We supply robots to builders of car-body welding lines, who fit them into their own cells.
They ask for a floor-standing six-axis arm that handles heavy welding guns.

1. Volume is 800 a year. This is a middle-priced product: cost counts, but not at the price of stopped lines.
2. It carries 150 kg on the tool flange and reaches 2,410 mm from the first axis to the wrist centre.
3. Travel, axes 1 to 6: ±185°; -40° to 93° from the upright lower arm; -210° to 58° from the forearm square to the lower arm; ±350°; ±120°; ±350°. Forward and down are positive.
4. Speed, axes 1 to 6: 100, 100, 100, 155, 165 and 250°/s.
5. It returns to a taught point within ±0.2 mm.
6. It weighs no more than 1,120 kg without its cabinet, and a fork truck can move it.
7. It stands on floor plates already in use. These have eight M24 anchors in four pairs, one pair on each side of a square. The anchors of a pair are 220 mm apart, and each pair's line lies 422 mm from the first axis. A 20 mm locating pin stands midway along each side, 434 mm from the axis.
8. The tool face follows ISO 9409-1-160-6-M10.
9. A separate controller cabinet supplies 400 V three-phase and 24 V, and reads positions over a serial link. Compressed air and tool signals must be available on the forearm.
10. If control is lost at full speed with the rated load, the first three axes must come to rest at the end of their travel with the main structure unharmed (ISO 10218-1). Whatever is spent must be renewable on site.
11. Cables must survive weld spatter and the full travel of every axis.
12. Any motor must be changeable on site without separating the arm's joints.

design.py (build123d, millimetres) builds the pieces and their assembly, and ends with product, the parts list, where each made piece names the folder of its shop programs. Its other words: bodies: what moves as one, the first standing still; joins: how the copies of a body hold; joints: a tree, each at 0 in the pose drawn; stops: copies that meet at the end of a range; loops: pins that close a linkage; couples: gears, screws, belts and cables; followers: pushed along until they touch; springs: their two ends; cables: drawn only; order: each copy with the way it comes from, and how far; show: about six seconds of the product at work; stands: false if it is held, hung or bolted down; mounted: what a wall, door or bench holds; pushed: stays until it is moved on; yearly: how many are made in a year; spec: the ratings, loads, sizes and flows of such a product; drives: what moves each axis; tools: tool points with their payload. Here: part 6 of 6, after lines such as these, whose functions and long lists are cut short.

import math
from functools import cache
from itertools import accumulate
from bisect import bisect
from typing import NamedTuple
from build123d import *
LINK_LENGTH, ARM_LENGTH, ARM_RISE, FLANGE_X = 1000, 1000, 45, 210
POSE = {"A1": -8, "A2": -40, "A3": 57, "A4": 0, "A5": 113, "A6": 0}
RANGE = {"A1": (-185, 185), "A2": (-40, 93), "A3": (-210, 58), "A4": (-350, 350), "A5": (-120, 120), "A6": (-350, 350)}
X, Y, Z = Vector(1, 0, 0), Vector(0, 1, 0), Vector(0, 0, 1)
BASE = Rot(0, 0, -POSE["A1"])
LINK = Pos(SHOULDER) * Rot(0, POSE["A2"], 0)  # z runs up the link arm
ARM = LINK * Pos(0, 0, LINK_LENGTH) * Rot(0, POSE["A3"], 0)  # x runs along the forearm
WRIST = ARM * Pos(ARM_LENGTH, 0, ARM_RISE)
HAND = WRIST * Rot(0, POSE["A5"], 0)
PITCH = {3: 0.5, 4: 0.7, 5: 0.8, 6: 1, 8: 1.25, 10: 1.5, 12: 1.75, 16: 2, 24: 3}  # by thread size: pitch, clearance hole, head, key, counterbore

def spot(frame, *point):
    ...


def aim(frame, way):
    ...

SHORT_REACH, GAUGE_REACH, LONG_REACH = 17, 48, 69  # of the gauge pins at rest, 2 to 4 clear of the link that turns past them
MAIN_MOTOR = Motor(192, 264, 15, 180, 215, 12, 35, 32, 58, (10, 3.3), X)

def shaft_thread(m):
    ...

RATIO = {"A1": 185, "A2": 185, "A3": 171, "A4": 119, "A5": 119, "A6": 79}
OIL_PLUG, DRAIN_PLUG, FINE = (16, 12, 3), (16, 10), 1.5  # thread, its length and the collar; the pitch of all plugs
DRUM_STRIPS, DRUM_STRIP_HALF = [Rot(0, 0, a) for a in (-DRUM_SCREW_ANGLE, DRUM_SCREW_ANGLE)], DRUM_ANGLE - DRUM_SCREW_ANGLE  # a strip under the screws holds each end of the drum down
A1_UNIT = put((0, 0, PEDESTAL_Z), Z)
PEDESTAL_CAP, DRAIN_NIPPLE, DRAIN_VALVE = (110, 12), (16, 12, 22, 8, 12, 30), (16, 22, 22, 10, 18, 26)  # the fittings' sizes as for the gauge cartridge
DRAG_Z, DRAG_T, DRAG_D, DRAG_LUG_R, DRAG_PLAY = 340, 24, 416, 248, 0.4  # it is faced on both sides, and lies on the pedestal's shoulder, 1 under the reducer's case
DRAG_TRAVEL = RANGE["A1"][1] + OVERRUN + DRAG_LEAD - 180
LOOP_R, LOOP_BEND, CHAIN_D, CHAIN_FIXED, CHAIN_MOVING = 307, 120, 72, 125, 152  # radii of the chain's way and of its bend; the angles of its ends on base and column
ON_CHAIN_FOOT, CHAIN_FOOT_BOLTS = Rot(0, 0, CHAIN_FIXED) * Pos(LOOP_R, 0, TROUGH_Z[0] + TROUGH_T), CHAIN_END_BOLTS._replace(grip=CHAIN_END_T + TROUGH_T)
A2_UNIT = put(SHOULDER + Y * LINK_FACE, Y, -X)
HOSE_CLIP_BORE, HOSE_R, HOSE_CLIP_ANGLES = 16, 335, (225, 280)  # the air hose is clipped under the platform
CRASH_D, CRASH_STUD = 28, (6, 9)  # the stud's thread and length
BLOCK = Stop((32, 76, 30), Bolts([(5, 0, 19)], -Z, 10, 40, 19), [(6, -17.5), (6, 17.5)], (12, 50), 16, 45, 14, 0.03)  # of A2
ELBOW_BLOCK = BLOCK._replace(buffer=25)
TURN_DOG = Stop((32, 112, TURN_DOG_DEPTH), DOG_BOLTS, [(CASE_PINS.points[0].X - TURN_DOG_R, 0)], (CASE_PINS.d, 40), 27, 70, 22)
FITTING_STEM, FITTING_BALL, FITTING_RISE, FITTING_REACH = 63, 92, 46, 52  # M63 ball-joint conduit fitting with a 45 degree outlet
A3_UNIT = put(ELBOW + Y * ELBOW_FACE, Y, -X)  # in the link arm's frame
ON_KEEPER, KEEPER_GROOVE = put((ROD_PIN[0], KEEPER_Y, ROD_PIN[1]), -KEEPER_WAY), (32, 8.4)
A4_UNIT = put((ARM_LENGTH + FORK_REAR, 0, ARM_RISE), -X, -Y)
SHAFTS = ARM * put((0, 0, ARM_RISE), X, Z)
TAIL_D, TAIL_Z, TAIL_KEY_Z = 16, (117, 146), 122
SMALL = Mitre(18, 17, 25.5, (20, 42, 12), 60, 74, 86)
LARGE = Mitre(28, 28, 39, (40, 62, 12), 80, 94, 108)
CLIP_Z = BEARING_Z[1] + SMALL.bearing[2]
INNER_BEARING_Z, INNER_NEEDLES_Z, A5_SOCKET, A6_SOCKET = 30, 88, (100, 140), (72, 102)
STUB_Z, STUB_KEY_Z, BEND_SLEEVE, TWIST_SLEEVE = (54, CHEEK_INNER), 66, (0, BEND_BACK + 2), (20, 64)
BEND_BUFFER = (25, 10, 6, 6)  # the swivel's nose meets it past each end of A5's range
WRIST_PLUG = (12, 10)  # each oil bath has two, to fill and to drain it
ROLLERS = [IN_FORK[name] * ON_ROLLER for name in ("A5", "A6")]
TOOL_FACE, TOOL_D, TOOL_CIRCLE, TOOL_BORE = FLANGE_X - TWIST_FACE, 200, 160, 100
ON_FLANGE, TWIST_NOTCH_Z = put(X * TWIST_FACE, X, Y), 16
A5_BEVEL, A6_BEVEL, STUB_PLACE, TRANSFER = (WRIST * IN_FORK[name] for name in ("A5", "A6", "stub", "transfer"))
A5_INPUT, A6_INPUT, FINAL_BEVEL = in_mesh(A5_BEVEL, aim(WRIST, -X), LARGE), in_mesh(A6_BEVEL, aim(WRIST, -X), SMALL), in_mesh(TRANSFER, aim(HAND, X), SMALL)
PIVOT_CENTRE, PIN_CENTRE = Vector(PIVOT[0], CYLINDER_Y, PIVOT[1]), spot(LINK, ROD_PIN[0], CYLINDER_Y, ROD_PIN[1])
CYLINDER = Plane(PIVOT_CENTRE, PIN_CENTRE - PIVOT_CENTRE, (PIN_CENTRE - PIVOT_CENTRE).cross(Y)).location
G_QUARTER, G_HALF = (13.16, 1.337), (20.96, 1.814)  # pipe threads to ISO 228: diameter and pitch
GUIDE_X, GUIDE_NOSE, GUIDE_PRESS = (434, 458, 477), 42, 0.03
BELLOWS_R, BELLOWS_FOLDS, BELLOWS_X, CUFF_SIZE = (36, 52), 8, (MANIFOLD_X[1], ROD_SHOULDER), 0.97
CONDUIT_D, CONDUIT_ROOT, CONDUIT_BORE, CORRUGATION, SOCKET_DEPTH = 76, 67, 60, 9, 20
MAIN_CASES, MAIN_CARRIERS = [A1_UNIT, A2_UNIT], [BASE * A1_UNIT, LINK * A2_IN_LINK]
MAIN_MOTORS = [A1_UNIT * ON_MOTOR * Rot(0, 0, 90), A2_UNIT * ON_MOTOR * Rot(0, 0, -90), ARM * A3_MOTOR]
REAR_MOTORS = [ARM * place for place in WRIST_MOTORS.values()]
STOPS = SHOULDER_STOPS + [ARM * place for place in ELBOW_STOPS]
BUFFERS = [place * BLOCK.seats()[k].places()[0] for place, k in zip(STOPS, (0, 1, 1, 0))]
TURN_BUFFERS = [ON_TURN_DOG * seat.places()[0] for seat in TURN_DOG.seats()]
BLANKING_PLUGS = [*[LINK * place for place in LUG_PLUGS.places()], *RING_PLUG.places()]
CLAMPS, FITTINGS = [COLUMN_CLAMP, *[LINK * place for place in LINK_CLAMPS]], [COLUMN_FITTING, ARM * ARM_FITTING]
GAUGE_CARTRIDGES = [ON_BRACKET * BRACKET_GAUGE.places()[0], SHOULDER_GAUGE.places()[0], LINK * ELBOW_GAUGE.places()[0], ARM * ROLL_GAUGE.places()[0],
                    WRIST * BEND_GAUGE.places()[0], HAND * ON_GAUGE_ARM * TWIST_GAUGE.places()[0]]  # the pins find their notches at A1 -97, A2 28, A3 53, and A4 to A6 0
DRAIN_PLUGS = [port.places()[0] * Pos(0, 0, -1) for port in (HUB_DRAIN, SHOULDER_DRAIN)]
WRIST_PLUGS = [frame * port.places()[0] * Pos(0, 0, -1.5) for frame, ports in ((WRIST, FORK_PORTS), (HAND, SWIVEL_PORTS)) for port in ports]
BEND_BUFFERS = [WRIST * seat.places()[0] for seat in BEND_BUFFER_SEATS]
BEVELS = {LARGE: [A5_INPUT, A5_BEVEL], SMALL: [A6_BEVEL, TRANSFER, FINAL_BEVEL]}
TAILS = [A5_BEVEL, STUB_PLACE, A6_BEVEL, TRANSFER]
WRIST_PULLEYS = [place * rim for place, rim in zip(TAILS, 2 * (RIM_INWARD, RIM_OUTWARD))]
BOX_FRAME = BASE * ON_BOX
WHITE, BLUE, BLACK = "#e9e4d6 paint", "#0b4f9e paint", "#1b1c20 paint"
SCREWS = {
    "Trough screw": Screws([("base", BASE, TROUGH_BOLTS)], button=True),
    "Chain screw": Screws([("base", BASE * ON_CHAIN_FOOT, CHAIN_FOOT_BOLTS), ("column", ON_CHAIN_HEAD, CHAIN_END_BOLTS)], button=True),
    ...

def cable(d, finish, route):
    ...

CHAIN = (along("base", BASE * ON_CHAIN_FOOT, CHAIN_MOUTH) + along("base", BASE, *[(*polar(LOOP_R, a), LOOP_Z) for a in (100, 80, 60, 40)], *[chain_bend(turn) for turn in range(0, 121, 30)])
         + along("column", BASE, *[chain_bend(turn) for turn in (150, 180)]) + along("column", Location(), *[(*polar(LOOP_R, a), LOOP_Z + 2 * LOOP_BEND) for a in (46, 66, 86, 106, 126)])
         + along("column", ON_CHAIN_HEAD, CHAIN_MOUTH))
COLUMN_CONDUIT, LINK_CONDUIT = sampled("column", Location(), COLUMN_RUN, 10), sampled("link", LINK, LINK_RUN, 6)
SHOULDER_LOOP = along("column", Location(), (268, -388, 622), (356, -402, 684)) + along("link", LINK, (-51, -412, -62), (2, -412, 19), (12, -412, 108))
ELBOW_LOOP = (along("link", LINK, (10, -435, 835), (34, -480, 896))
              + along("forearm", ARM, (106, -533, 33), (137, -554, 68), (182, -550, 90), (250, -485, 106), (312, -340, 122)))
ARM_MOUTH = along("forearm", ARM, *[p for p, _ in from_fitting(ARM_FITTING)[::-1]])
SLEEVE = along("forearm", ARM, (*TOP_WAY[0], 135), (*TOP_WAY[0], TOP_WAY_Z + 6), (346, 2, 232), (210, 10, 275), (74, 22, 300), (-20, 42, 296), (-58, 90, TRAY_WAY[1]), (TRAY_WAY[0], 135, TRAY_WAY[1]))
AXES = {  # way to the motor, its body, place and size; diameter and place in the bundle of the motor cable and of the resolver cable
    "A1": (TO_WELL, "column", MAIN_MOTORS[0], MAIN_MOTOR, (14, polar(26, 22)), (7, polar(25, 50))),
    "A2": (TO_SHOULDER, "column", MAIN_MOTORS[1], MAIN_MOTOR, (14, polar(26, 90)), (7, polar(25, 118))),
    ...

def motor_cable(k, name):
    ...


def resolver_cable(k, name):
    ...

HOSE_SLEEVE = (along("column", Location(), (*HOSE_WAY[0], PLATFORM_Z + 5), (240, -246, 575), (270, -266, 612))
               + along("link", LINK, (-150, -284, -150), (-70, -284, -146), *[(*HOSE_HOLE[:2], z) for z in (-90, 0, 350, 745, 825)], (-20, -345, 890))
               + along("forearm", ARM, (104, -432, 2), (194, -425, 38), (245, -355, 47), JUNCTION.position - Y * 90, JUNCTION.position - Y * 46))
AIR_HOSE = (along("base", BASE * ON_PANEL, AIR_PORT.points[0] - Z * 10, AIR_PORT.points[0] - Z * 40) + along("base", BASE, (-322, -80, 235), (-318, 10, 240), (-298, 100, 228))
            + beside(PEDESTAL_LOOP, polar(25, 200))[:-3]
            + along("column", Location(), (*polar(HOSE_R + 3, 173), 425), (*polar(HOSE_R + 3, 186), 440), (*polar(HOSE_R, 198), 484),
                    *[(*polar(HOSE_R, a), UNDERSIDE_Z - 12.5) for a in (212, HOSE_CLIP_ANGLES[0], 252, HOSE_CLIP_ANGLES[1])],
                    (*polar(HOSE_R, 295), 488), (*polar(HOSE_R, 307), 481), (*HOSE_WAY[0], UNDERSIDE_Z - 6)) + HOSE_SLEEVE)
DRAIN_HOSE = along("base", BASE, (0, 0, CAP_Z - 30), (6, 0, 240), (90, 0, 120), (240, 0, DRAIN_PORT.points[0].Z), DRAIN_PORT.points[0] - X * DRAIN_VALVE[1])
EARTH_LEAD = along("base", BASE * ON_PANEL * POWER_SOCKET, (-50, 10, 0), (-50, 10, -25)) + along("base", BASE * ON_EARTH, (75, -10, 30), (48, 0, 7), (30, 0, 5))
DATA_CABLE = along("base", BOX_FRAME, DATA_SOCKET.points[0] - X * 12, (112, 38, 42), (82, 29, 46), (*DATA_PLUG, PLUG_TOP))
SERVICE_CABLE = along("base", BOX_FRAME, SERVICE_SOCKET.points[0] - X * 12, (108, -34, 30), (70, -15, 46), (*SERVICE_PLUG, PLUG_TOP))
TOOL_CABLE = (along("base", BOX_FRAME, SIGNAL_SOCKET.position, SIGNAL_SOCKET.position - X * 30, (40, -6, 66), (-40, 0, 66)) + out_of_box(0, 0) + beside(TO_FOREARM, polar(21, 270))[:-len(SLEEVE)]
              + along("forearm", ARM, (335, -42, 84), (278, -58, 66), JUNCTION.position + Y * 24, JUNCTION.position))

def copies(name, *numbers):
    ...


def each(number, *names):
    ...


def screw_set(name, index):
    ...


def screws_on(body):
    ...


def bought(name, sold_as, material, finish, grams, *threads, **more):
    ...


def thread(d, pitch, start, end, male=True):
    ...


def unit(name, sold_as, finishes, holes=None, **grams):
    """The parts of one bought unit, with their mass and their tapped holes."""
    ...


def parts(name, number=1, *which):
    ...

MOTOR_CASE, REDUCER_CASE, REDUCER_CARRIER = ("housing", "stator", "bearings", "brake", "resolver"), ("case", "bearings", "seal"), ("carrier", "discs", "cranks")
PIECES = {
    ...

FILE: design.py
    **bought("Small grommet", "split cable grommet, for a 50 mm hole", "rubber", "black rubber", 20), **bought("Tray grommet", "split cable grommet, for a 72 mm hole", "rubber", "black rubber", 26),
    **bought("Bellows", "rod bellows 36 / 42 x 96, 60 to 280 long, CR", "rubber CR", "black rubber", 110),
    **bought("Accumulator", "diaphragm accumulator 3.5 l, 250 bar, G1/2, nitrogen at 100 bar", "steel", "#2a2d34 paint", 7200, thread(*G_HALF, 0, -14)),
    **bought("Breather vessel", "diaphragm accumulator 0.6 l, 100 bar, G1/2", "steel", "#2a2d34 paint", 1500, thread(*G_HALF, 0, -14)),
    **unit("Gauge", "back-entry pressure gauge 63, 0 to 250 bar, G1/4", {"case": "stainless steel", "dial": "white paint", "pointer": "black paint"}, case=110, dial=4, pointer=1),
    **bought("Filling valve", "hydraulic filling valve with cap, G1/4, 400 bar", "brass", "brass", 420, thread(*G_QUARTER, 0, -12)),
    **bought("Bleed valve", "hydraulic test point with cap, G1/4, 400 bar", "steel", "zinc steel", 80, thread(*G_QUARTER, 0, -12)),
    **bought("Gallery plug", "burst disc plug G1/4, 230 bar, with sealing ring", "steel", "blackened steel", 25, thread(*G_QUARTER, 0, -12)),
    **bought("Oil plug", "screw plug DIN 908 M16x1.5 with seal", "steel", WHITE, 24, thread(OIL_PLUG[0], FINE, 0, -OIL_PLUG[1])),
    **bought("Drain plug", "magnetic screw plug DIN 906 M16x1.5", "steel", "zinc steel", 13, thread(DRAIN_PLUG[0], FINE, 0, -DRAIN_PLUG[1])),
    **bought("Wrist plug", "magnetic screw plug DIN 906 M12x1.5", "steel", "zinc steel", 7, thread(WRIST_PLUG[0], FINE, 0, -WRIST_PLUG[1])),
    **bought("Drain nipple", "hose nipple M16x1.5 for 12 mm hose, with seal", "brass", "brass", 50, thread(DRAIN_NIPPLE[0], FINE, 0, -DRAIN_NIPPLE[1])),
    **bought("Drain valve", "bulkhead oil drain valve M16x1.5 with hose tail and cap", "brass", "brass", 95, thread(DRAIN_VALVE[0], FINE, 0, -DRAIN_VALVE[1])),
    **bought("Blanking plug", "screw plug M16x1.5", "steel", WHITE, 36, thread(16, 1.5, 0, -12)),
    **{name: {"bought": f"mastering gauge cartridge M12 with cap, sprung pin {reach} long, stroke 10", "material": "steel", "finish": "zinc steel", "grams": grams, "threads": [thread(12, PITCH[12], 0, -12)]}
       for name, reach, grams in (("Gauge cartridge", GAUGE_REACH, 50), ("Long gauge cartridge", LONG_REACH, 58), ("Short gauge cartridge", SHORT_REACH, 39))},
    **{name: {"bought": f"crash buffer {CRASH_D} x {stop.buffer} M6, steel crush tube in polyurethane, 72 kN over a stroke of {stroke}, {joules} J", "material": "steel", "finish": "#5a3326 plastic",
              "grams": grams, "threads": [thread(CRASH_STUD[0], PITCH[CRASH_STUD[0]], 0, -CRASH_STUD[1])]}
       for name, stop, stroke, joules, grams in (("Turn buffer", TURN_DOG, 43, 3100, 135), ("Shoulder buffer", BLOCK, 27, 1950, 90), ("Elbow buffer", ELBOW_BLOCK, 12, 850, 55))},
    **bought("Bend buffer", "rubber buffer 25 x 10 M6, one stud", "rubber", "#5a3326 plastic", 11, thread(6, 1, 0, -BEND_BUFFER[3])),
    **bought("Data socket", "circular socket M23, 17 pins, M25x1.5 mount, with cap", "brass", "nickel", 70, thread(25, 1.5, 0, -12)),
    **bought("Service socket", "circular socket M17, 9 pins, M20x1.5 mount, with cap", "brass", "nickel", 45, thread(20, 1.5, 0, -12)),
    **bought("Signal socket", "rectangular socket with hood, 15 pins", "aluminium", "#9a9da3 paint", 60),
    **bought("Power socket", "heavy duty socket size 24 B, six modules, 500 V 40 A", "aluminium", "#9a9da3 paint", 380),
    **bought("Air coupling", "quick coupling for air, bulkhead M20x1", "brass", "brass", 110, thread(20, 1, 0, -10)),
    **bought("Junction", "flanged junction for tool lines, with air coupling and 12-pin socket", "PA6", "black plastic", 180),
    **bought("Ball fitting", "ball-joint conduit fitting 70, M63x1.5, 45 degrees", "PA6", "#26262b plastic", 300, thread(FITTING_STEM, 1.5, 0, -16)),
    **bought("Fitting nut", "lock nut M63x1.5", "PA6", "#26262b plastic", 18, thread(FITTING_STEM, 1.5, 0, 8, False)),
    **bought("Holder foot", "conduit clamp 70, foot", "PA6", "#303036 plastic", 170), **bought("Holder cap", "conduit clamp 70, cap", "PA6", "#303036 plastic", 100),
    **bought("Column conduit", "corrugated conduit 70, polyurethane, cut to 820", "TPU", "#202024 plastic", 330), **bought("Link conduit", "corrugated conduit 70, polyurethane, cut to 590", "TPU", "#202024 plastic", 260),
    **{name: {"bought": f"ISO{7380 if kind.button else 4762} M{kind.sets[0][2].d}x{kind.sets[0][2].length}", "finish": kind.finish} for name, kind in SCREWS.items()},
}
PIECES["Gauge case"]["threads"] = [thread(*G_QUARTER, 0, -12)]
PIECES["Main motor rotor"]["threads"] = shaft_thread(MAIN_MOTOR).threads()

BODIES = {
    "base": [*parts("Main reducer", 1, *REDUCER_CARRIER), "Carrier O-ring-1"],
    "column": [*each(1, "Column", "Column cover", "Gauge bracket", "Clamp post", "Pivot pin", "Ball fitting", "Fitting nut", "Holder foot", "Holder cap", "Column conduit", "Harness grommet"),
               "Small grommet-2", "Turn dog-1", "Dog pin-1", "Cable chain end-2", "Pivot screw-1", "Blanking plug-3", *copies("Oil plug", 1, 2, 3, 4), *copies("Stop pin", 1, 2, 3, 4),
               *[copy for k in (1, 2) for copy in (*each(k, "Stop block", "Turn buffer", "Shoulder buffer", "Gauge cartridge", "Drain plug", "Hose clip", "Motor plate", "Motor plate O-ring", "Motor O-ring", "Case O-ring"),
                                                   *parts("Main reducer", k, *REDUCER_CASE), *parts("Main motor", k, *MOTOR_CASE))]],
    "link": [*each(1, "Link arm", "Elbow plate", "Conduit strip", "Rod pin", "Pin cap", "Keeper screw", "Eye spacer", "Link conduit", "Long gauge cartridge", "Eye bearing inner"),
             "Carrier O-ring-2", *copies("Blanking plug", 1, 2),
             *copies("Holder foot", 2, 3), *copies("Holder cap", 2, 3), *copies("Hose bush", 1, 2), *parts("Main reducer", 2, *REDUCER_CARRIER), *parts("Elbow reducer", 1, *REDUCER_CARRIER)],
    "forearm": [*each(1, "Forearm", "Rear plate", "Counterweight", "Side plate", "Hose tray", "Hose bracket", "Junction", "Tube bearing outer", "Tray grommet", "Top grommet", "Shaft guard", "Guard disc"),
                *each(2, "Ball fitting", "Fitting nut", "Long gauge cartridge", "Sleeve seal"), *copies("Motor washer", *range(1, 13)), *copies("Stop pin", 5, 6, 7, 8), *copies("Dowel", 5, 6),
                *copies("Belt cap", 1, 2), *copies("Retaining washer", 1, 2),
                *copies("Tray post", 1, 2), *copies("Stop block", 3, 4), *copies("Elbow buffer", 1, 2), *copies("Forearm belt", 1, 2), *parts("Elbow reducer", 1, *REDUCER_CASE),
                *parts("Roll reducer", 1, *REDUCER_CASE), *parts("Main motor", 3, *MOTOR_CASE), *[copy for k in (1, 2, 3) for copy in parts("Wrist motor", k, *MOTOR_CASE)]],
    "fork": [*each(1, "Fork", "Swivel bearing inner", "Short gauge cartridge"), *copies("Carrier washer", *range(1, 9)),
             *[copy for k in (1, 2) for copy in each(k, "Wrist cover", "Cover gasket", "Cover cap", "Large cartridge", "Small cartridge", "Large seal", "Small seal", "Large O-ring", "Small O-ring",
                                                     "Large shim", "Small shim", "Wrist belt", "Tension roller inner", "Dowel", "Bend buffer", "Wrist plug")],
             *copies("Large bearing outer", 1, 2, 3, 4), *copies("Small bearing outer", 1, 2, 3, 4), *parts("Roll reducer", 1, *REDUCER_CARRIER), *parts("Bend reducer", 1, *REDUCER_CARRIER)],
    "swivel": [*each(1, "Swivel", "Swivel bearing outer", "Swivel seal", "Sleeve seal", "Bend O-ring", "Gauge arm"), *each(3, "Small cartridge", "Small shim", "Small seal", "Small O-ring"),
               "Short gauge cartridge-2", *copies("Wrist plug", 3, 4), *copies("Small bearing outer", 5, 6), *parts("Bend reducer", 1, *REDUCER_CASE), *parts("Twist reducer", 1, *REDUCER_CASE)],
    "drag ring": ["Drag ring-1"],
    "flange": ["Tool flange-1", *copies("Dowel", 3, 4), *parts("Twist reducer", 1, *REDUCER_CARRIER)],
    "A1 rotor": each(1, "Main motor rotor", "Main reducer input"),
    "A2 rotor": each(2, "Main motor rotor", "Main reducer input"),
    "A3 rotor": ["Main motor rotor-3", "Elbow reducer input-1"],
    "A4 rotor": each(1, "Wrist motor rotor", "A4 motor pulley", "Set screw", "Forearm pulley flange"),
    "A4 tube": [*each(1, "A4 tube", "A4 pulley", "A5 steady bush", "Tube bearing inner", "Nest bearing outer", "Roll reducer input"), "Forearm pulley flange-3"],
    "A5 rotor": [*each(2, "Wrist motor rotor", "Set screw", "Forearm pulley flange"), "A5 motor pulley-1"],
    "A5 tube": [*each(1, "A5 tube", "A5 pulley", "A6 steady bush", "Nest bearing inner", "A5 input bevel", "Large circlip", "Stem bearing outer", "Stem needle bearing", "Stem seal"), "Forearm pulley flange-4",
                *copies("Large bearing inner", 1, 2)],
    "A5 bevel": [*each(1, "Large bevel", "Key", "Wrist pulley", "Wrist pulley flange", "Pulley circlip"), "Large circlip-2", *copies("Large bearing inner", 3, 4)],
    "A5 stub": [*each(1, "Stub shaft", "Bend reducer input", "Sleeve cap"), *each(2, "Key", "Wrist pulley", "Wrist pulley flange", "Pulley circlip"), "Key-6"],
    "A6 shaft": [*each(1, "A6 shaft", "Coupling", "A6 input bevel", "Stem bearing inner", "Stem plug"), *each(3, "Wrist motor rotor", "Set screw")],
    "A6 bevel": [*each(1, "Small bevel", "Small circlip"), *each(3, "Key", "Wrist pulley", "Wrist pulley flange", "Pulley circlip"), *copies("Small bearing inner", 1, 2)],
    "A6 transfer": [*each(2, "Small bevel", "Small circlip"), *each(4, "Key", "Wrist pulley", "Wrist pulley flange", "Pulley circlip"), *copies("Small bearing inner", 3, 4)],
    "A6 final": [*each(3, "Small bevel", "Small circlip"), "Key-5", "Twist reducer input-1", *copies("Small bearing inner", 5, 6)],
    "A5 roller": ["Tension roller outer-1"],
    "A6 roller": ["Tension roller outer-2"],
    "cylinder": [*each(1, "Rear head", "End cap", "Cylinder barrel", "Manifold", "Rod guide", "Rod seal", "Accumulator", "Breather vessel", "Filling valve", "Bleed valve", "Gallery plug", "Guard", "Bellows"),
                 "Nose clip-1", "Seal keeper-1", *parts("Gauge"), *copies("Pivot bush", 1, 2), *copies("Barrel O-ring", 1, 2), *copies("Tie rod", 1, 2, 3, 4), *copies("Tie nut", 1, 2, 3, 4)],
    "rod": [*each(1, "Piston", "Piston seal", "Piston rod", "Rod O-ring", "Rod eye", "Rod clip", "Eye bearing outer"), *copies("Guide band", 1, 2)],
}


def pressed(host, *guests):
    return [[guest, host, "press"] for guest in guests]


CARTRIDGE_SETS = [("Large", 1, "A5 input bevel-1"), ("Large", 2, "Large bevel-1"), ("Small", 1, "Small bevel-1"), ("Small", 2, "Small bevel-2"), ("Small", 3, "Small bevel-3")]
JOINS = [
    *[join for size, k, shaft in CARTRIDGE_SETS for join in (*pressed(shaft, *copies(f"{size} bearing inner", 2 * k - 1, 2 * k)),
                                                             *pressed(f"{size} cartridge-{k}", *copies(f"{size} bearing outer", 2 * k - 1, 2 * k), f"{size} seal-{k}"))],
    *pressed("Base-1", "Pedestal cap-1"), *pressed("Connector panel-1", "Small grommet-1"), *pressed("Column-1", "Harness grommet-1", "Small grommet-2"), *pressed("Hose tray-1", "Tray grommet-1"),
    *pressed("Air coupling-1", "Dust cap-1"), *pressed("Main reducer case-1", "Dog pin-1"), *pressed("Column-1", "Pivot pin-1", *copies("Stop pin", 1, 2, 3, 4)),
    *pressed("Link arm-1", "Rod pin-1", *copies("Hose bush", 1, 2)), *pressed("Rod pin-1", "Eye bearing inner-1", "Pin cap-1"),
    *pressed("Forearm-1", "Top grommet-1", *copies("Stop pin", 5, 6, 7, 8), *copies("Dowel", 5, 6), *copies("Belt cap", 1, 2)),
    *[[sheet, "Trough wall-1", "weld"] for sheet in each(1, "Trough floor", "Trough shelf")], ["A5 steady bush-1", "A4 tube-1", "glue"], ["A6 steady bush-1", "A5 tube-1", "glue"],
    ["Shaft guard-1", "Guard disc-1", "weld"], ["Guard disc-1", "Forearm-1", "glue"], ["Nest bearing outer-1", "A4 pulley-1", "glue"], ["Stem bearing outer-1", "A5 input bevel-1", "glue"],
    # the three shafts are shrunk into their heated hubs, before the flanges and bearings go on
    *pressed("A4 pulley-1", "A4 tube-1", "Tube bearing inner-1"), *pressed("A5 pulley-1", "A5 tube-1", "Nest bearing inner-1"), *pressed("Coupling-1", "A6 shaft-1"),
    *[[f"Forearm pulley flange-{k + 1}", pulley, "press"] for k, pulley in enumerate(each(1, "A4 motor pulley", "A5 motor pulley", "A4 pulley", "A5 pulley"))],
    *[[*each(k, "Wrist pulley flange", "Wrist pulley"), "press"] for k in (1, 2, 3, 4)], *[[*each(k, "Cover cap", "Wrist cover"), "press"] for k in (1, 2)],
    *pressed("A5 input bevel-1", "Stem needle bearing-1", "Stem seal-1"), *pressed("A6 input bevel-1", "Stem bearing inner-1", "Stem plug-1"),
    *pressed("Stub shaft-1", "Bend reducer input-1"), *pressed("Bend reducer input-1", "Sleeve cap-1"), *pressed("Bend reducer case-1", "Sleeve seal-1"),
    *pressed("Elbow reducer case-1", "Sleeve seal-2"), *pressed("Swivel-1", "Swivel bearing outer-1", "Swivel seal-1"),
    *pressed("Bend reducer carrier-1", *copies("Dowel", 1, 2)), *pressed("Twist reducer carrier-1", *copies("Dowel", 3, 4)),
    *pressed("Rear head-1", "End cap-1", *copies("Pivot bush", 1, 2)), *pressed("Rod eye-1", "Eye bearing outer-1"), *pressed("Manifold-1", "Rod guide-1", "Rod seal-1", "Seal keeper-1"),
    *[[post, "Hose tray-1", "weld"] for post in copies("Tray post", 1, 2)],
    ["Column conduit-1", "Holder cap-1", "clamp"], *[["Link conduit-1", cap, "clamp"] for cap in copies("Holder cap", 2, 3)],
    *pressed("Rod guide-1", "Bellows-1"), ["Bellows-1", "Nose clip-1", "clamp"],
    *pressed("Gauge case-1", "Gauge dial-1"), *pressed("Gauge dial-1", "Gauge pointer-1"),
]


def hinge(name, on, frame, way=Z, moves=None, **more):
    return {"name": name, "type": "hinge", "on": on, "moves": moves or name, "at": list(frame.position), "axis": list(aim(frame, way)), **more}


def axis(name, on, moves, frame, way):
    return hinge(name, on, frame, way, moves, range=[end - POSE[name] for end in RANGE[name]])


# The ranges are the controller's. A1, A2, A3 and A5 meet their buffers just past them
JOINTS = [
    axis("A1", "base", "column", A1_UNIT, Z), axis("A2", "column", "link", A2_UNIT, Z), axis("A3", "link", "forearm", LINK * A3_UNIT, Z),
    axis("A4", "forearm", "fork", ARM * A4_UNIT, -Z), axis("A5", "fork", "swivel", WRIST, Y), axis("A6", "swivel", "flange", HAND * ON_FLANGE, Z),
    *[hinge(f"A{k + 1} rotor", body, place) for k, (body, place) in enumerate(zip(("column", "column", "forearm"), MAIN_MOTORS))],
    hinge("A4 rotor", "forearm", REAR_MOTORS[0], -Z), hinge("A4 tube", "forearm", SHAFTS), hinge("A5 rotor", "forearm", REAR_MOTORS[1], -Z),
    hinge("A5 tube", "fork", A5_INPUT * Pos(0, 0, CLIP_Z), -Z), hinge("A5 bevel", "fork", A5_BEVEL * Pos(0, 0, CLIP_Z), -Z), hinge("A5 stub", "fork", STUB_PLACE * Pos(0, 0, STUB_KEY_Z), -Z),
    hinge("A6 shaft", "fork", A6_INPUT * Pos(0, 0, INNER_BEARING_Z), -Z), hinge("A6 bevel", "fork", A6_BEVEL * Pos(0, 0, CLIP_Z)), hinge("A6 transfer", "swivel", TRANSFER * Pos(0, 0, CLIP_Z)),
    hinge("A6 final", "swivel", FINAL_BEVEL * Pos(0, 0, CLIP_Z)),
    *[hinge(name, "fork", WRIST * place * Pos(0, 0, TAIL_KEY_Z)) for name, place in zip(("A5 roller", "A6 roller"), ROLLERS)],
    hinge("pivot", "column", CYLINDER, Y, "cylinder"),
    hinge("trailing stop", "base", Pos(0, 0, DRAG_Z + DRAG_T / 2), moves="drag ring", range=[-DRAG_TRAVEL, DRAG_TRAVEL]),
    {"name": "stroke", "type": "slide", "on": "cylinder", "moves": "rod", "at": list(spot(CYLINDER, GUIDE_X[1], 0, 0)), "axis": list(aim(CYLINDER, X))},
]


def geared(follows, drive, ratio, *between, **more):
    return {"follows": follows, "drive": drive, "ratio": ratio, "between": list(between), **more}


def belted(follows, drive, belt, *between):
    return {"follows": follows, "drive": drive, "between": list(between), "belt": belt}


COUPLES = [
    geared("A1 rotor", "A1", -RATIO["A1"], "Main reducer input-1", "Main reducer cranks-1", unit=True),
    geared("A2 rotor", "A2", RATIO["A2"], "Main reducer input-2", "Main reducer cranks-2", unit=True),
    geared("A3 rotor", "A3", -RATIO["A3"], "Elbow reducer input-1", "Elbow reducer cranks-1", unit=True),
    geared("A4 tube", "A4", -RATIO["A4"], "Roll reducer input-1", "Roll reducer discs-1", unit=True),
    belted("A4 rotor", "A4 tube", "Forearm belt-1", "A4 motor pulley-1", "A4 pulley-1"),
    geared("A5 stub", "A5", RATIO["A5"], "Bend reducer input-1", "Bend reducer case-1", unit=True),
    belted("A5 bevel", "A5 stub", "Wrist belt-1", "Wrist pulley-1", "Wrist pulley-2"),
    geared("A5 tube", "A5 bevel", -1, "A5 input bevel-1", "Large bevel-1"),
    belted("A5 rotor", "A5 tube", "Forearm belt-2", "A5 motor pulley-1", "A5 pulley-1"),
    geared("A6 final", "A6", -RATIO["A6"], "Twist reducer input-1", "Twist reducer discs-1", unit=True),
    geared("A6 transfer", "A6 final", -1, "Small bevel-2", "Small bevel-3"),
    belted("A6 bevel", "A6 transfer", "Wrist belt-2", "Wrist pulley-3", "Wrist pulley-4"),
    geared("A6 shaft", "A6 bevel", 1, "A6 input bevel-1", "Small bevel-1"),
]


def drive(joint, motor, number, rated, peak, speed, **more):
    return {"joint": joint, "by": each(number, f"{motor} motor stator", f"{motor} motor rotor"), "rated": rated, "peak": peak, "speed": speed, "brake": True, **more}


def step(names, frame, way, travel):
    return {"put": [names] if isinstance(names, str) else names, "from": list(aim(frame, way)), "travel": travel}


def first(*names):
    return {"put": list(names)}


def group(name, *steps):
    return {"group": name, "steps": list(steps)}


def tighten(name, *sets, room=60):
    return [step(screw_set(name, k), frame, -bolts.way, bolts.length + room) for k, (_, frame, bolts) in enumerate(SCREWS[name].sets) if not sets or k in sets]


def cartridge_group(index, *more):
    """A bevel shaft in its two bearings. A tube backs the front bearing's inner ring while the shaft is pressed in; the seal follows from the rear, over a sleeve."""
    size, k, shaft = CARTRIDGE_SETS[index]
    place = (BEVELS[LARGE] + BEVELS[SMALL])[index]
    return group(f"cartridge {index + 1}", first(f"{size} cartridge-{k}"), step(f"{size} shim-{k}", place, -Z, 65), step(f"{size} O-ring-{k}", place, -Z, 60),
                 step(parts(f"{size} bearing", 2 * k - 1), place, -Z, 20), step(shaft, place, -Z, 110), step(f"{size} seal-{k}", place, Z, 85),
                 step(parts(f"{size} bearing", 2 * k), place, Z, 50), step(f"{size} circlip-{k}", place, Z, 40), *more)


def fit_cartridge(index):
    return [step(f"@cartridge {index + 1}", (BEVELS[LARGE] + BEVELS[SMALL])[index], Z, 130), *tighten("Cartridge screw", index)]


def belt_side(k):
    near, far = TAILS[2 * k], TAILS[2 * k + 1]
    return [*[group(f"pulley {n + 1}", first(f"Wrist pulley-{n + 1}"), step(f"Wrist pulley flange-{n + 1}", WRIST_PULLEYS[n], -Z, 6)) for n in (2 * k, 2 * k + 1)],
            step(f"@pulley {2 * k + 1}", near, Z, 40), step(f"Wrist belt-{k + 1}", near, Z, 40), step(f"@pulley {2 * k + 2}", far, Z, 40),
            step(copies("Pulley circlip", 2 * k + 1, 2 * k + 2), near, Z, 10), step(parts("Tension roller", k + 1), near, Z, 45), *tighten("Roller screw", k),
            step(f"Cover gasket-{k + 1}", near, Z, 40), step(f"Wrist cover-{k + 1}", near, Z, 40), *tighten("Wrist cover screw", k), step(f"Cover cap-{k + 1}", near, Z, 10)]

def main_motor(k, pinion, screw, *sets):
    """The motor goes in with its pinion."""
    place, fixing = MAIN_MOTORS[k], tighten("Main motor screw", k) if k < 2 else tighten("Elbow motor screw")
    return [group(f"A{k + 1} motor", first(*parts("Main motor", k + 1)), step(pinion, place, -Z, 60), *tighten(screw, *sets)), step(f"@A{k + 1} motor", place, Z, 300), *fixing]


def main_reducer_group(k):
    place = MAIN_CASES[k]
    return group(f"reducer {k + 1}", first(*parts("Main reducer", k + 1, *REDUCER_CASE, *REDUCER_CARRIER)), step(f"Case O-ring-{k + 1}", place, Z, 100), step(f"Carrier O-ring-{k + 1}", place, -Z, 10))


def main_drive(k):
    place = MAIN_CASES[k]
    return [*tighten("Main carrier screw", k), group(f"plate {k + 1}", first(f"Motor plate-{k + 1}"), step(f"Motor plate O-ring-{k + 1}", place, -Z, 15), step(f"Motor O-ring-{k + 1}", place, Z, 10)),
            step(f"@plate {k + 1}", place, Z, 300), *tighten("Motor plate screw", k),
            *main_motor(k, f"Main reducer input-{k + 1}", "Pinion screw", k), step(copies("Oil plug", 2 * k + 1, 2 * k + 2), place, Z, 15)]


def stop_group(k):
    buffer = [*copies("Shoulder buffer", 1, 2), *copies("Elbow buffer", 1, 2)][k]
    return [group(f"stop {k + 1}", first(f"Stop block-{k + 1}"), step(buffer, BUFFERS[k], Z, 12)), step(copies("Stop pin", 2 * k + 1, 2 * k + 2), STOPS[k], Z, 30),
            step(f"@stop {k + 1}", STOPS[k], Z, 60), *tighten("Stop screw", k)]


def fitting_group(k, sheet):
    return group(f"fitting {k + 1}", first(sheet), step(f"Ball fitting-{k + 1}", FITTINGS[k], Z, 20), step(f"Fitting nut-{k + 1}", FITTINGS[k], -Z, 20))


def rear_motor(k, hub, travel, *more):
    place = REAR_MOTORS[k]
    return [group(f"A{k + 4} motor", first(hub), *more, step(parts("Wrist motor", k + 1), place, Z, 55), step(f"Set screw-{k + 1}", place, -Y, 10)),
            step(f"@A{k + 4} motor", place, Z, travel), step(copies("Motor washer", *range(4 * k + 1, 4 * k + 5)), place, Z, 20), *tighten("Wrist motor screw", k)]


WORLD = Location()
ORDER = [
    group("cap", first("Pedestal cap-1"), step("Drain nipple-1", WORLD, -Z, 15)),
    group("trough", first("Trough wall-1"), step("Trough floor-1", WORLD, -Z, 10), step("Trough shelf-1", WORLD, Z, 20)),
    first("Base-1"), step("@cap", WORLD, Z, 60), step("Drain valve-1", BASE, X, 30), step(["Drag ring-1", "Earth terminal-1"], WORLD, Z, 30), *tighten("Earth screw"), *tighten("Tower screw"),
    # the chain's links snap into its two end brackets when the harness is laid, with the drum sprung off
    step("@trough", WORLD, Z, 340), *tighten("Trough screw"), step("Cable chain end-1", BASE * ON_CHAIN_FOOT, X, 130), *tighten("Chain screw", 0, room=300),
    step("Drum-1", WORLD, Z, 400), *[step(f"Drum strip-{k + 1}", BASE * place, X, 10) for k, place in enumerate(DRUM_STRIPS)], *tighten("Drum screw"),
    group("panel", first("Connector panel-1"), step("Connection box-1", BOX_FRAME, Z, 20), *tighten("Box screw"), step("Converter board-1", BOX_FRAME, Z, 80), *tighten("Board screw"),
          step(["Data socket-1", "Service socket-1", "Signal socket-1"], BOX_FRAME, X, 20), *tighten("Signal socket screw"), step("Small grommet-1", BOX_FRAME, -Z, 20),
          step("Lid gasket-1", BOX_FRAME, Z, 20), step("Box lid-1", BOX_FRAME, Z, 20), *tighten("Lid screw"),
          step(["Power socket-1", "Air coupling-1"], BOX_FRAME, Z, 20), *tighten("Power socket screw"), step("Dust cap-1", BOX_FRAME, Z, 20)),
    step("@panel", BOX_FRAME, Z, 120), *tighten("Panel screw"),
    main_reducer_group(0), main_reducer_group(1),
    group("dog", first("Turn dog-1"), *[step(f"Turn buffer-{k + 1}", place, Z, 12) for k, place in enumerate(TURN_BUFFERS)]),
    group("column", first("Column-1"), step("@reducer 1", WORLD, -Z, 200), *tighten("Main case screw", 0), step("Dog pin-1", WORLD, -Z, 25), step("@dog", WORLD, -Z, 30), *tighten("Dog screw"),
          *[step(f"Drain plug-{k + 1}", place, Z, 15) for k, place in enumerate(DRAIN_PLUGS)], step(copies("Hose clip", 1, 2), WORLD, -Z, 30), *tighten("Hose clip screw"), step("Small grommet-2", WORLD, Z, 20),
          step("Cable chain end-2", WORLD, -Z, 30), *tighten("Chain screw", 1), step("Blanking plug-3", BLANKING_PLUGS[2], Z, 15),
          {"put": ["Harness grommet-1"], "path": [list(Z * 130), list(X * 25), list(-Y * 300)]}),
    step("@column", WORLD, Z, 200), *main_drive(0), step("Gauge bracket-1", WORLD, Z, 40), *tighten("Gauge bracket screw"),
    *[step(f"Gauge cartridge-{k + 1}", GAUGE_CARTRIDGES[k], Z, GAUGE_REACH + 5) for k in (0, 1)],
    step("@reducer 2", WORLD, -Y, 240), *tighten("Main case screw", 1), *stop_group(0), *stop_group(1),
    fitting_group(0, "Column cover-1"), step("@fitting 1", WORLD, -Y, 30), *tighten("Column cover screw"), step("Clamp post-1", WORLD, Z, 100), step("Holder foot-1", WORLD, Z, 100),
    # the conduit is bent into place by hand, with the harness already in it
    {"put": ["Column conduit-1"], "in_place": "threaded"}, step("Holder cap-1", WORLD, Z, 50), *tighten("Post screw"),
    group("link", first("Link arm-1"), step("Hose bush-1", LINK, -Z, 90), step("Hose bush-2", LINK, Z, 90)),
    step("@link", WORLD, -Y, 80), *main_drive(1), step([*copies("Blanking plug", 1, 2), "Long gauge cartridge-1"], WORLD, -Y, LONG_REACH + 5),
    group("elbow reducer", first(*parts("Elbow reducer", 1, *REDUCER_CASE, *REDUCER_CARRIER)), step("Sleeve seal-2", WORLD, Y, 15)),
    group("forearm", first("Forearm-1"), step("@elbow reducer", WORLD, -Y, 340), *tighten("Elbow case screw"), *stop_group(2), *stop_group(3)),
    step("@forearm", WORLD, Y, 80), step("Elbow plate-1", WORLD, -Y, 30), *tighten("Small elbow screw"), *tighten("Large elbow screw"),
    *main_motor(2, "Elbow reducer input-1", "Elbow pinion screw"),
    group("stem", first("A6 input bevel-1"), step(parts("Stem bearing"), A6_INPUT, Z, 80), step("Stem plug-1", A6_INPUT, -Z, 10)),
    cartridge_group(0, step("Stem needle bearing-1", A6_INPUT, -Z, 80), step("Stem seal-1", A6_INPUT, -Z, 25), step("@stem", A6_INPUT, -Z, 90)),
    *[cartridge_group(index, step(f"Key-{key}", place, X, 8)) for index, key, place in ((1, 1, A5_BEVEL), (2, 3, A6_BEVEL), (3, 4, TRANSFER), (4, 5, FINAL_BEVEL))],
    group("stub", first("Stub shaft-1"), step(copies("Key", 2, 6), STUB_PLACE, X, 8)),
    group("bend reducer", first(*parts("Bend reducer")), step("Sleeve seal-1", HAND, Y, 15), step("Sleeve cap-1", HAND, Y, 15), step("Bend O-ring-1", HAND, Y, 40)),
    group("swivel", first("Swivel-1"), step("Swivel seal-1", HAND, Y, 25), step(parts("Swivel bearing"), HAND, Y, 15), step("@bend reducer", HAND, -Y, 65),
          *tighten("Bend case screw"), *fit_cartridge(4), *[step(f"Wrist plug-{k + 1}", WRIST_PLUGS[k], Z, 15) for k in (2, 3)]),
    group("fork", first("Fork-1"), *fit_cartridge(0), *fit_cartridge(1), *fit_cartridge(2), *[step(f"{name}-{k + 1}", places[k], Z, 15) for name, places in (("Wrist plug", WRIST_PLUGS), ("Bend buffer", BEND_BUFFERS)) for k in (0, 1)],
          step(parts("Roll reducer"), WRIST, -X, 40), *tighten("Roll carrier screw")),
    group("shaft guard", first("Guard disc-1"), step("Shaft guard-1", ARM, -X, 10)), step("@shaft guard", ARM, X, 500), step("Top grommet-1", ARM, Z, 30), step("Long gauge cartridge-2", ARM, -X, LONG_REACH + 5),
    step("@fork", ARM, X, 60), *tighten("Roll case screw"),
    # the carrier's screws are snug while its dowels are pressed in, and keep that push off the reducer's bearings; they are torqued afterwards
    step("@swivel", WRIST, X, 220), step(copies("Carrier washer", *range(1, 9)), WRIST, -Y, 25), *tighten("Bend carrier screw"), step(copies("Dowel", 1, 2), WRIST, -Y, 45),
    *fit_cartridge(3), step("Short gauge cartridge-1", WRIST, Y, 40), step("@stub", WRIST, -Y, 80), *belt_side(0), *belt_side(1),
    group("twist reducer", first(*parts("Twist reducer")), step(copies("Dowel", 3, 4), HAND, X, 15)),
    step("@twist reducer", HAND, X, 40), *tighten("Twist case screw"), step("Tool flange-1", HAND, X, 20), *tighten("Flange screw"),
    step("Gauge arm-1", HAND, Y, 10), *tighten("Gauge arm screw"), step("Short gauge cartridge-2", HAND, Y, 20),
    *[group(f"{name} tube", first(f"{name} pulley-1"), step(f"{name} tube-1", ARM, X, 35), step(f"Forearm pulley flange-{k + 3}", ARM, X, 860), step(parts(bearing), ARM, X, 860),
            step(f"A{k + 5} steady bush-1", ARM, X, 430))
      for k, (name, bearing) in enumerate((("A4", "Tube bearing"), ("A5", "Nest bearing")))],
    step("@A4 tube", ARM, -X, 900), step(copies("Retaining washer", 1, 2), ARM, -X, 80), *tighten("Retainer screw"), step("Forearm belt-1", ARM, -X, 70),
    step("@A5 tube", ARM, -X, 900), step("Forearm belt-2", ARM, -X, 70),
    step(copies("Dowel", 5, 6), ARM, -X, 15), step("Rear plate-1", ARM, -X, 20), *tighten("Rear plate screw"),
    *rear_motor(2, "Coupling-1", 950, step("A6 shaft-1", ARM, X, 25)), *[item for k in (0, 1) for item in rear_motor(k, f"A{k + 4} motor pulley-1", 110, step(f"Forearm pulley flange-{k + 1}", ARM, -X, 55))],
    step(copies("Belt cap", 1, 2), ARM, Y, 40),
    step("Counterweight-1", ARM, -X, 260), *tighten("Counterweight screw"), step("Side plate-1", ARM, Z, 120), *tighten("Side plate screw"),
    group("tray", first("Hose tray-1"), step(copies("Tray post", 1, 2), ARM, Z, 90)), step("@tray", ARM, Z, 260), step("Tray grommet-1", ARM, -Y, 15), *tighten("Tray screw"), *tighten("Tray post screw"),
    step("Junction-1", WORLD, -Y, 20), *tighten("Junction screw"), fitting_group(1, "Hose bracket-1"), step("@fitting 2", WORLD, -Y, 30), *tighten("Hose bracket screw"),
    group("barrel", first("Cylinder barrel-1"), step("Barrel O-ring-1", CYLINDER, -X, 12), step("Barrel O-ring-2", CYLINDER, X, 12)),
    group("piston", first("Piston rod-1"), step("Rod O-ring-1", CYLINDER, -X, 50), step("Piston-1", CYLINDER, -X, 55), step("Piston seal-1", CYLINDER, -X, 30),
          {"put": copies("Guide band", 1, 2), "in_place": "wound"}),
    group("bellows", first("Bellows-1"), step("Nose clip-1", CYLINDER, -X, 15), step("Rod clip-1", CYLINDER, X, 15)),
    group("manifold", first("Manifold-1"), step("Rod guide-1", CYLINDER, -X, 95), step("Rod seal-1", CYLINDER, -X, 50), step("Seal keeper-1", CYLINDER, -X, 45), step("Accumulator-1", CYLINDER, -X, 18),
          step("Gallery plug-1", CYLINDER, Z, 15), step([*parts("Gauge"), "Filling valve-1", "Bleed valve-1"], WORLD, -Y, 15)),
    group("eye", first("Rod eye-1"), step(parts("Eye bearing"), WORLD, -Y, 40), step("Eye spacer-1", WORLD, Y, 20)),
    # piston and eye are torqued against the rod's flats; for the eye the rod is drawn out, and the bellows' cuff is pushed back before its clip is closed
    group("counterbalance", first("Rear head-1"), step("Pivot bush-1", WORLD, -Y, 50), step("Pivot bush-2", WORLD, Y, 50), step(copies("Tie rod", 1, 2, 3, 4), CYLINDER, X, 25),
          step("@barrel", CYLINDER, X, 380), step("@piston", CYLINDER, X, 315), step("@manifold", CYLINDER, X, 520), step(copies("Tie nut", 1, 2, 3, 4), CYLINDER, X, 20),
          step("@bellows", CYLINDER, X, 170), step("@eye", CYLINDER, X, 40), step("Breather vessel-1", WORLD, -Y, 18), step("Guard-1", CYLINDER, Z, 200), *tighten("Guard screw")),
    # the counterbalance is pinned without pressure, and charged afterwards
    {"put": ["@counterbalance"], "path": [list(-Y * 2.5), list(aim(CYLINDER, -X) * 130), list(-Y * 300)]}, step("Pivot pin-1", WORLD, -Y, 190), step("Pivot screw-1", WORLD, Z, 40),
    step("Rod pin-1", WORLD, -Y, 130), step("Keeper screw-1", LINK * ON_KEEPER, Z, 50), step(["End cap-1", "Pin cap-1"], WORLD, -Y, 12),
    step("Conduit strip-1", WORLD, -Y, 20), *tighten("Strip screw"), step(copies("Holder foot", 2, 3), WORLD, -Y, 20), step("Link conduit-1", WORLD, -Y, 60),
    step(copies("Holder cap", 2, 3), WORLD, -Y, 50), *tighten("Holder screw"),
]

# Supply rails, all from the cabinet, which also holds their fuses, the six drives and the two-channel stop circuit that cuts them:
#   motors, 3 x 400 V through the power socket: A1 to A3 16 A, 40 A peak, on 4 x 4 mm2; A4 to A6 7 A, 17 A peak, on 4 x 1.5 mm2
#   earth, a core in each motor cable to its motor's housing, and 10 mm2 from the power socket to the earth screw in the base
#   brakes, 24 V, 1.1 A (A1 to A3) and 0.7 A (A4 to A6), on a 2 x 1 mm2 pair in each motor cable
#   converter board, 24 V, 0.3 A, and its serial link at 10 Mbit/s, through the data socket
#   resolvers, 7 V at 8 kHz, 50 mA each from a bridge of its own, ratio 0.5 into 10 V inputs, and winding sensors, from the board's plugs J1 to J6, on 4 x 2 x 0.25 mm2
#   mastering probe, 5 V, 20 mA, from the board's plug J9 to the service socket
#   tool signals, 24 V, 2 A, from the signal socket to the junction on the forearm, on 12 x 0.34 mm2
CABLES = [*[make(k, name) for make in (motor_cable, resolver_cable) for k, name in enumerate(AXES)],
          cable(7, "grey rubber", DATA_CABLE), cable(6, "grey rubber", SERVICE_CABLE), cable(8, "grey rubber", TOOL_CABLE), cable(7, "#8fae2b plastic", EARTH_LEAD),
          # the conduit's free loops across A2 and A3 are drawn without their corrugation
          cable(CONDUIT_D - 2, "#202024 plastic", COLUMN_CONDUIT[-2:] + SHOULDER_LOOP + LINK_CONDUIT[:1]), cable(CONDUIT_D - 2, "#202024 plastic", LINK_CONDUIT[-1:] + ELBOW_LOOP + ARM_MOUTH),
          cable(60, "#2c2c2e plastic", SLEEVE[1:]), cable(HOSE_CLIP_BORE, "black rubber", AIR_HOSE), cable(40, "black rubber", HOSE_SLEEVE), cable(16, "black rubber", DRAIN_HOSE),
          # between its end brackets the chain is drawn without its links
          cable(CHAIN_D, "#202024 plastic", CHAIN)]

product = {
    "name": "Six-axis welding robot, 150 kg",
    "yearly": 800,
    "pieces": PIECES,
    "bodies": {body: names + screws_on(body) for body, names in BODIES.items()},
    "joins": JOINS,
    "joints": JOINTS,
    "loops": [{"between": ["rod", "link"], "at": list(PIN_CENTRE), "axis": list(Y)}],
    "couples": COUPLES,
    "followers": [{"joint": "trailing stop", "between": ["Drag ring-1", *copies("Turn buffer", 1, 2)], "pushed": True}],
    "stops": [{"joint": "trailing stop", "at": way * DRAG_TRAVEL, "between": ["Drag ring-1", "Base-1"]} for way in (-1, 1)],
    "springs": [{"copy": "Bellows-1", "from": ["cylinder", list(spot(CYLINDER, BELLOWS_X[0], 0, 0))], "to": ["rod", list(spot(CYLINDER, BELLOWS_X[1], 0, 0))]}],
    # A1 and A2 are rated at motor torque times ratio, less the gearing's losses; the others at what their reducers bear. The A6 motor turns with A5 too
    "drives": [drive("A1", "Main", 1, 3700, 9400, 100), drive("A2", "Main", 2, 3700, 9400, 100), drive("A3", "Main", 3, 3100, 7800, 100),
               drive("A4", "Wrist", 1, 880, 2000, 155), drive("A5", "Wrist", 2, 830, 1900, 165, **{"with": "A4"}), drive("A6", "Wrist", 3, 480, 1100, 250, **{"with": "A4"})],
    "tools": [{"on": "Tool flange-1", "at": list(spot(HAND, FLANGE_X, 0, 0)), "payload_kg": 150}],
    "cables": CABLES,
    "order": ORDER,
    "show": [{"move": {"A2": 45, "A3": -50, "A5": -55}, "seconds": 1.5}, {"move": {"A1": -35, "A2": 75, "A3": -62, "A4": 40, "A5": -70, "A6": 90}, "seconds": 1.2},
             {"move": {"A1": 5, "A2": 68, "A3": -52, "A4": 0, "A5": -62, "A6": 0}, "seconds": 1, "steady": True},
             {"move": {"A1": 45, "A2": 75, "A3": -62, "A4": -40, "A5": -70, "A6": -90}, "seconds": 1, "steady": True},
             {"move": {"A1": 0, "A2": 0, "A3": 0, "A4": 0, "A5": 0, "A6": 0}, "seconds": 1.8}],
    "stands": False,
    "mounted": ["Base-1"],
    "spec": {"grams": 1120000,
             "mates": [["Tool flange-1", f"PCD {TOOL_CIRCLE}"]], "loads": [{"in": "Cylinder barrel-1", "bar": 135}]},
}
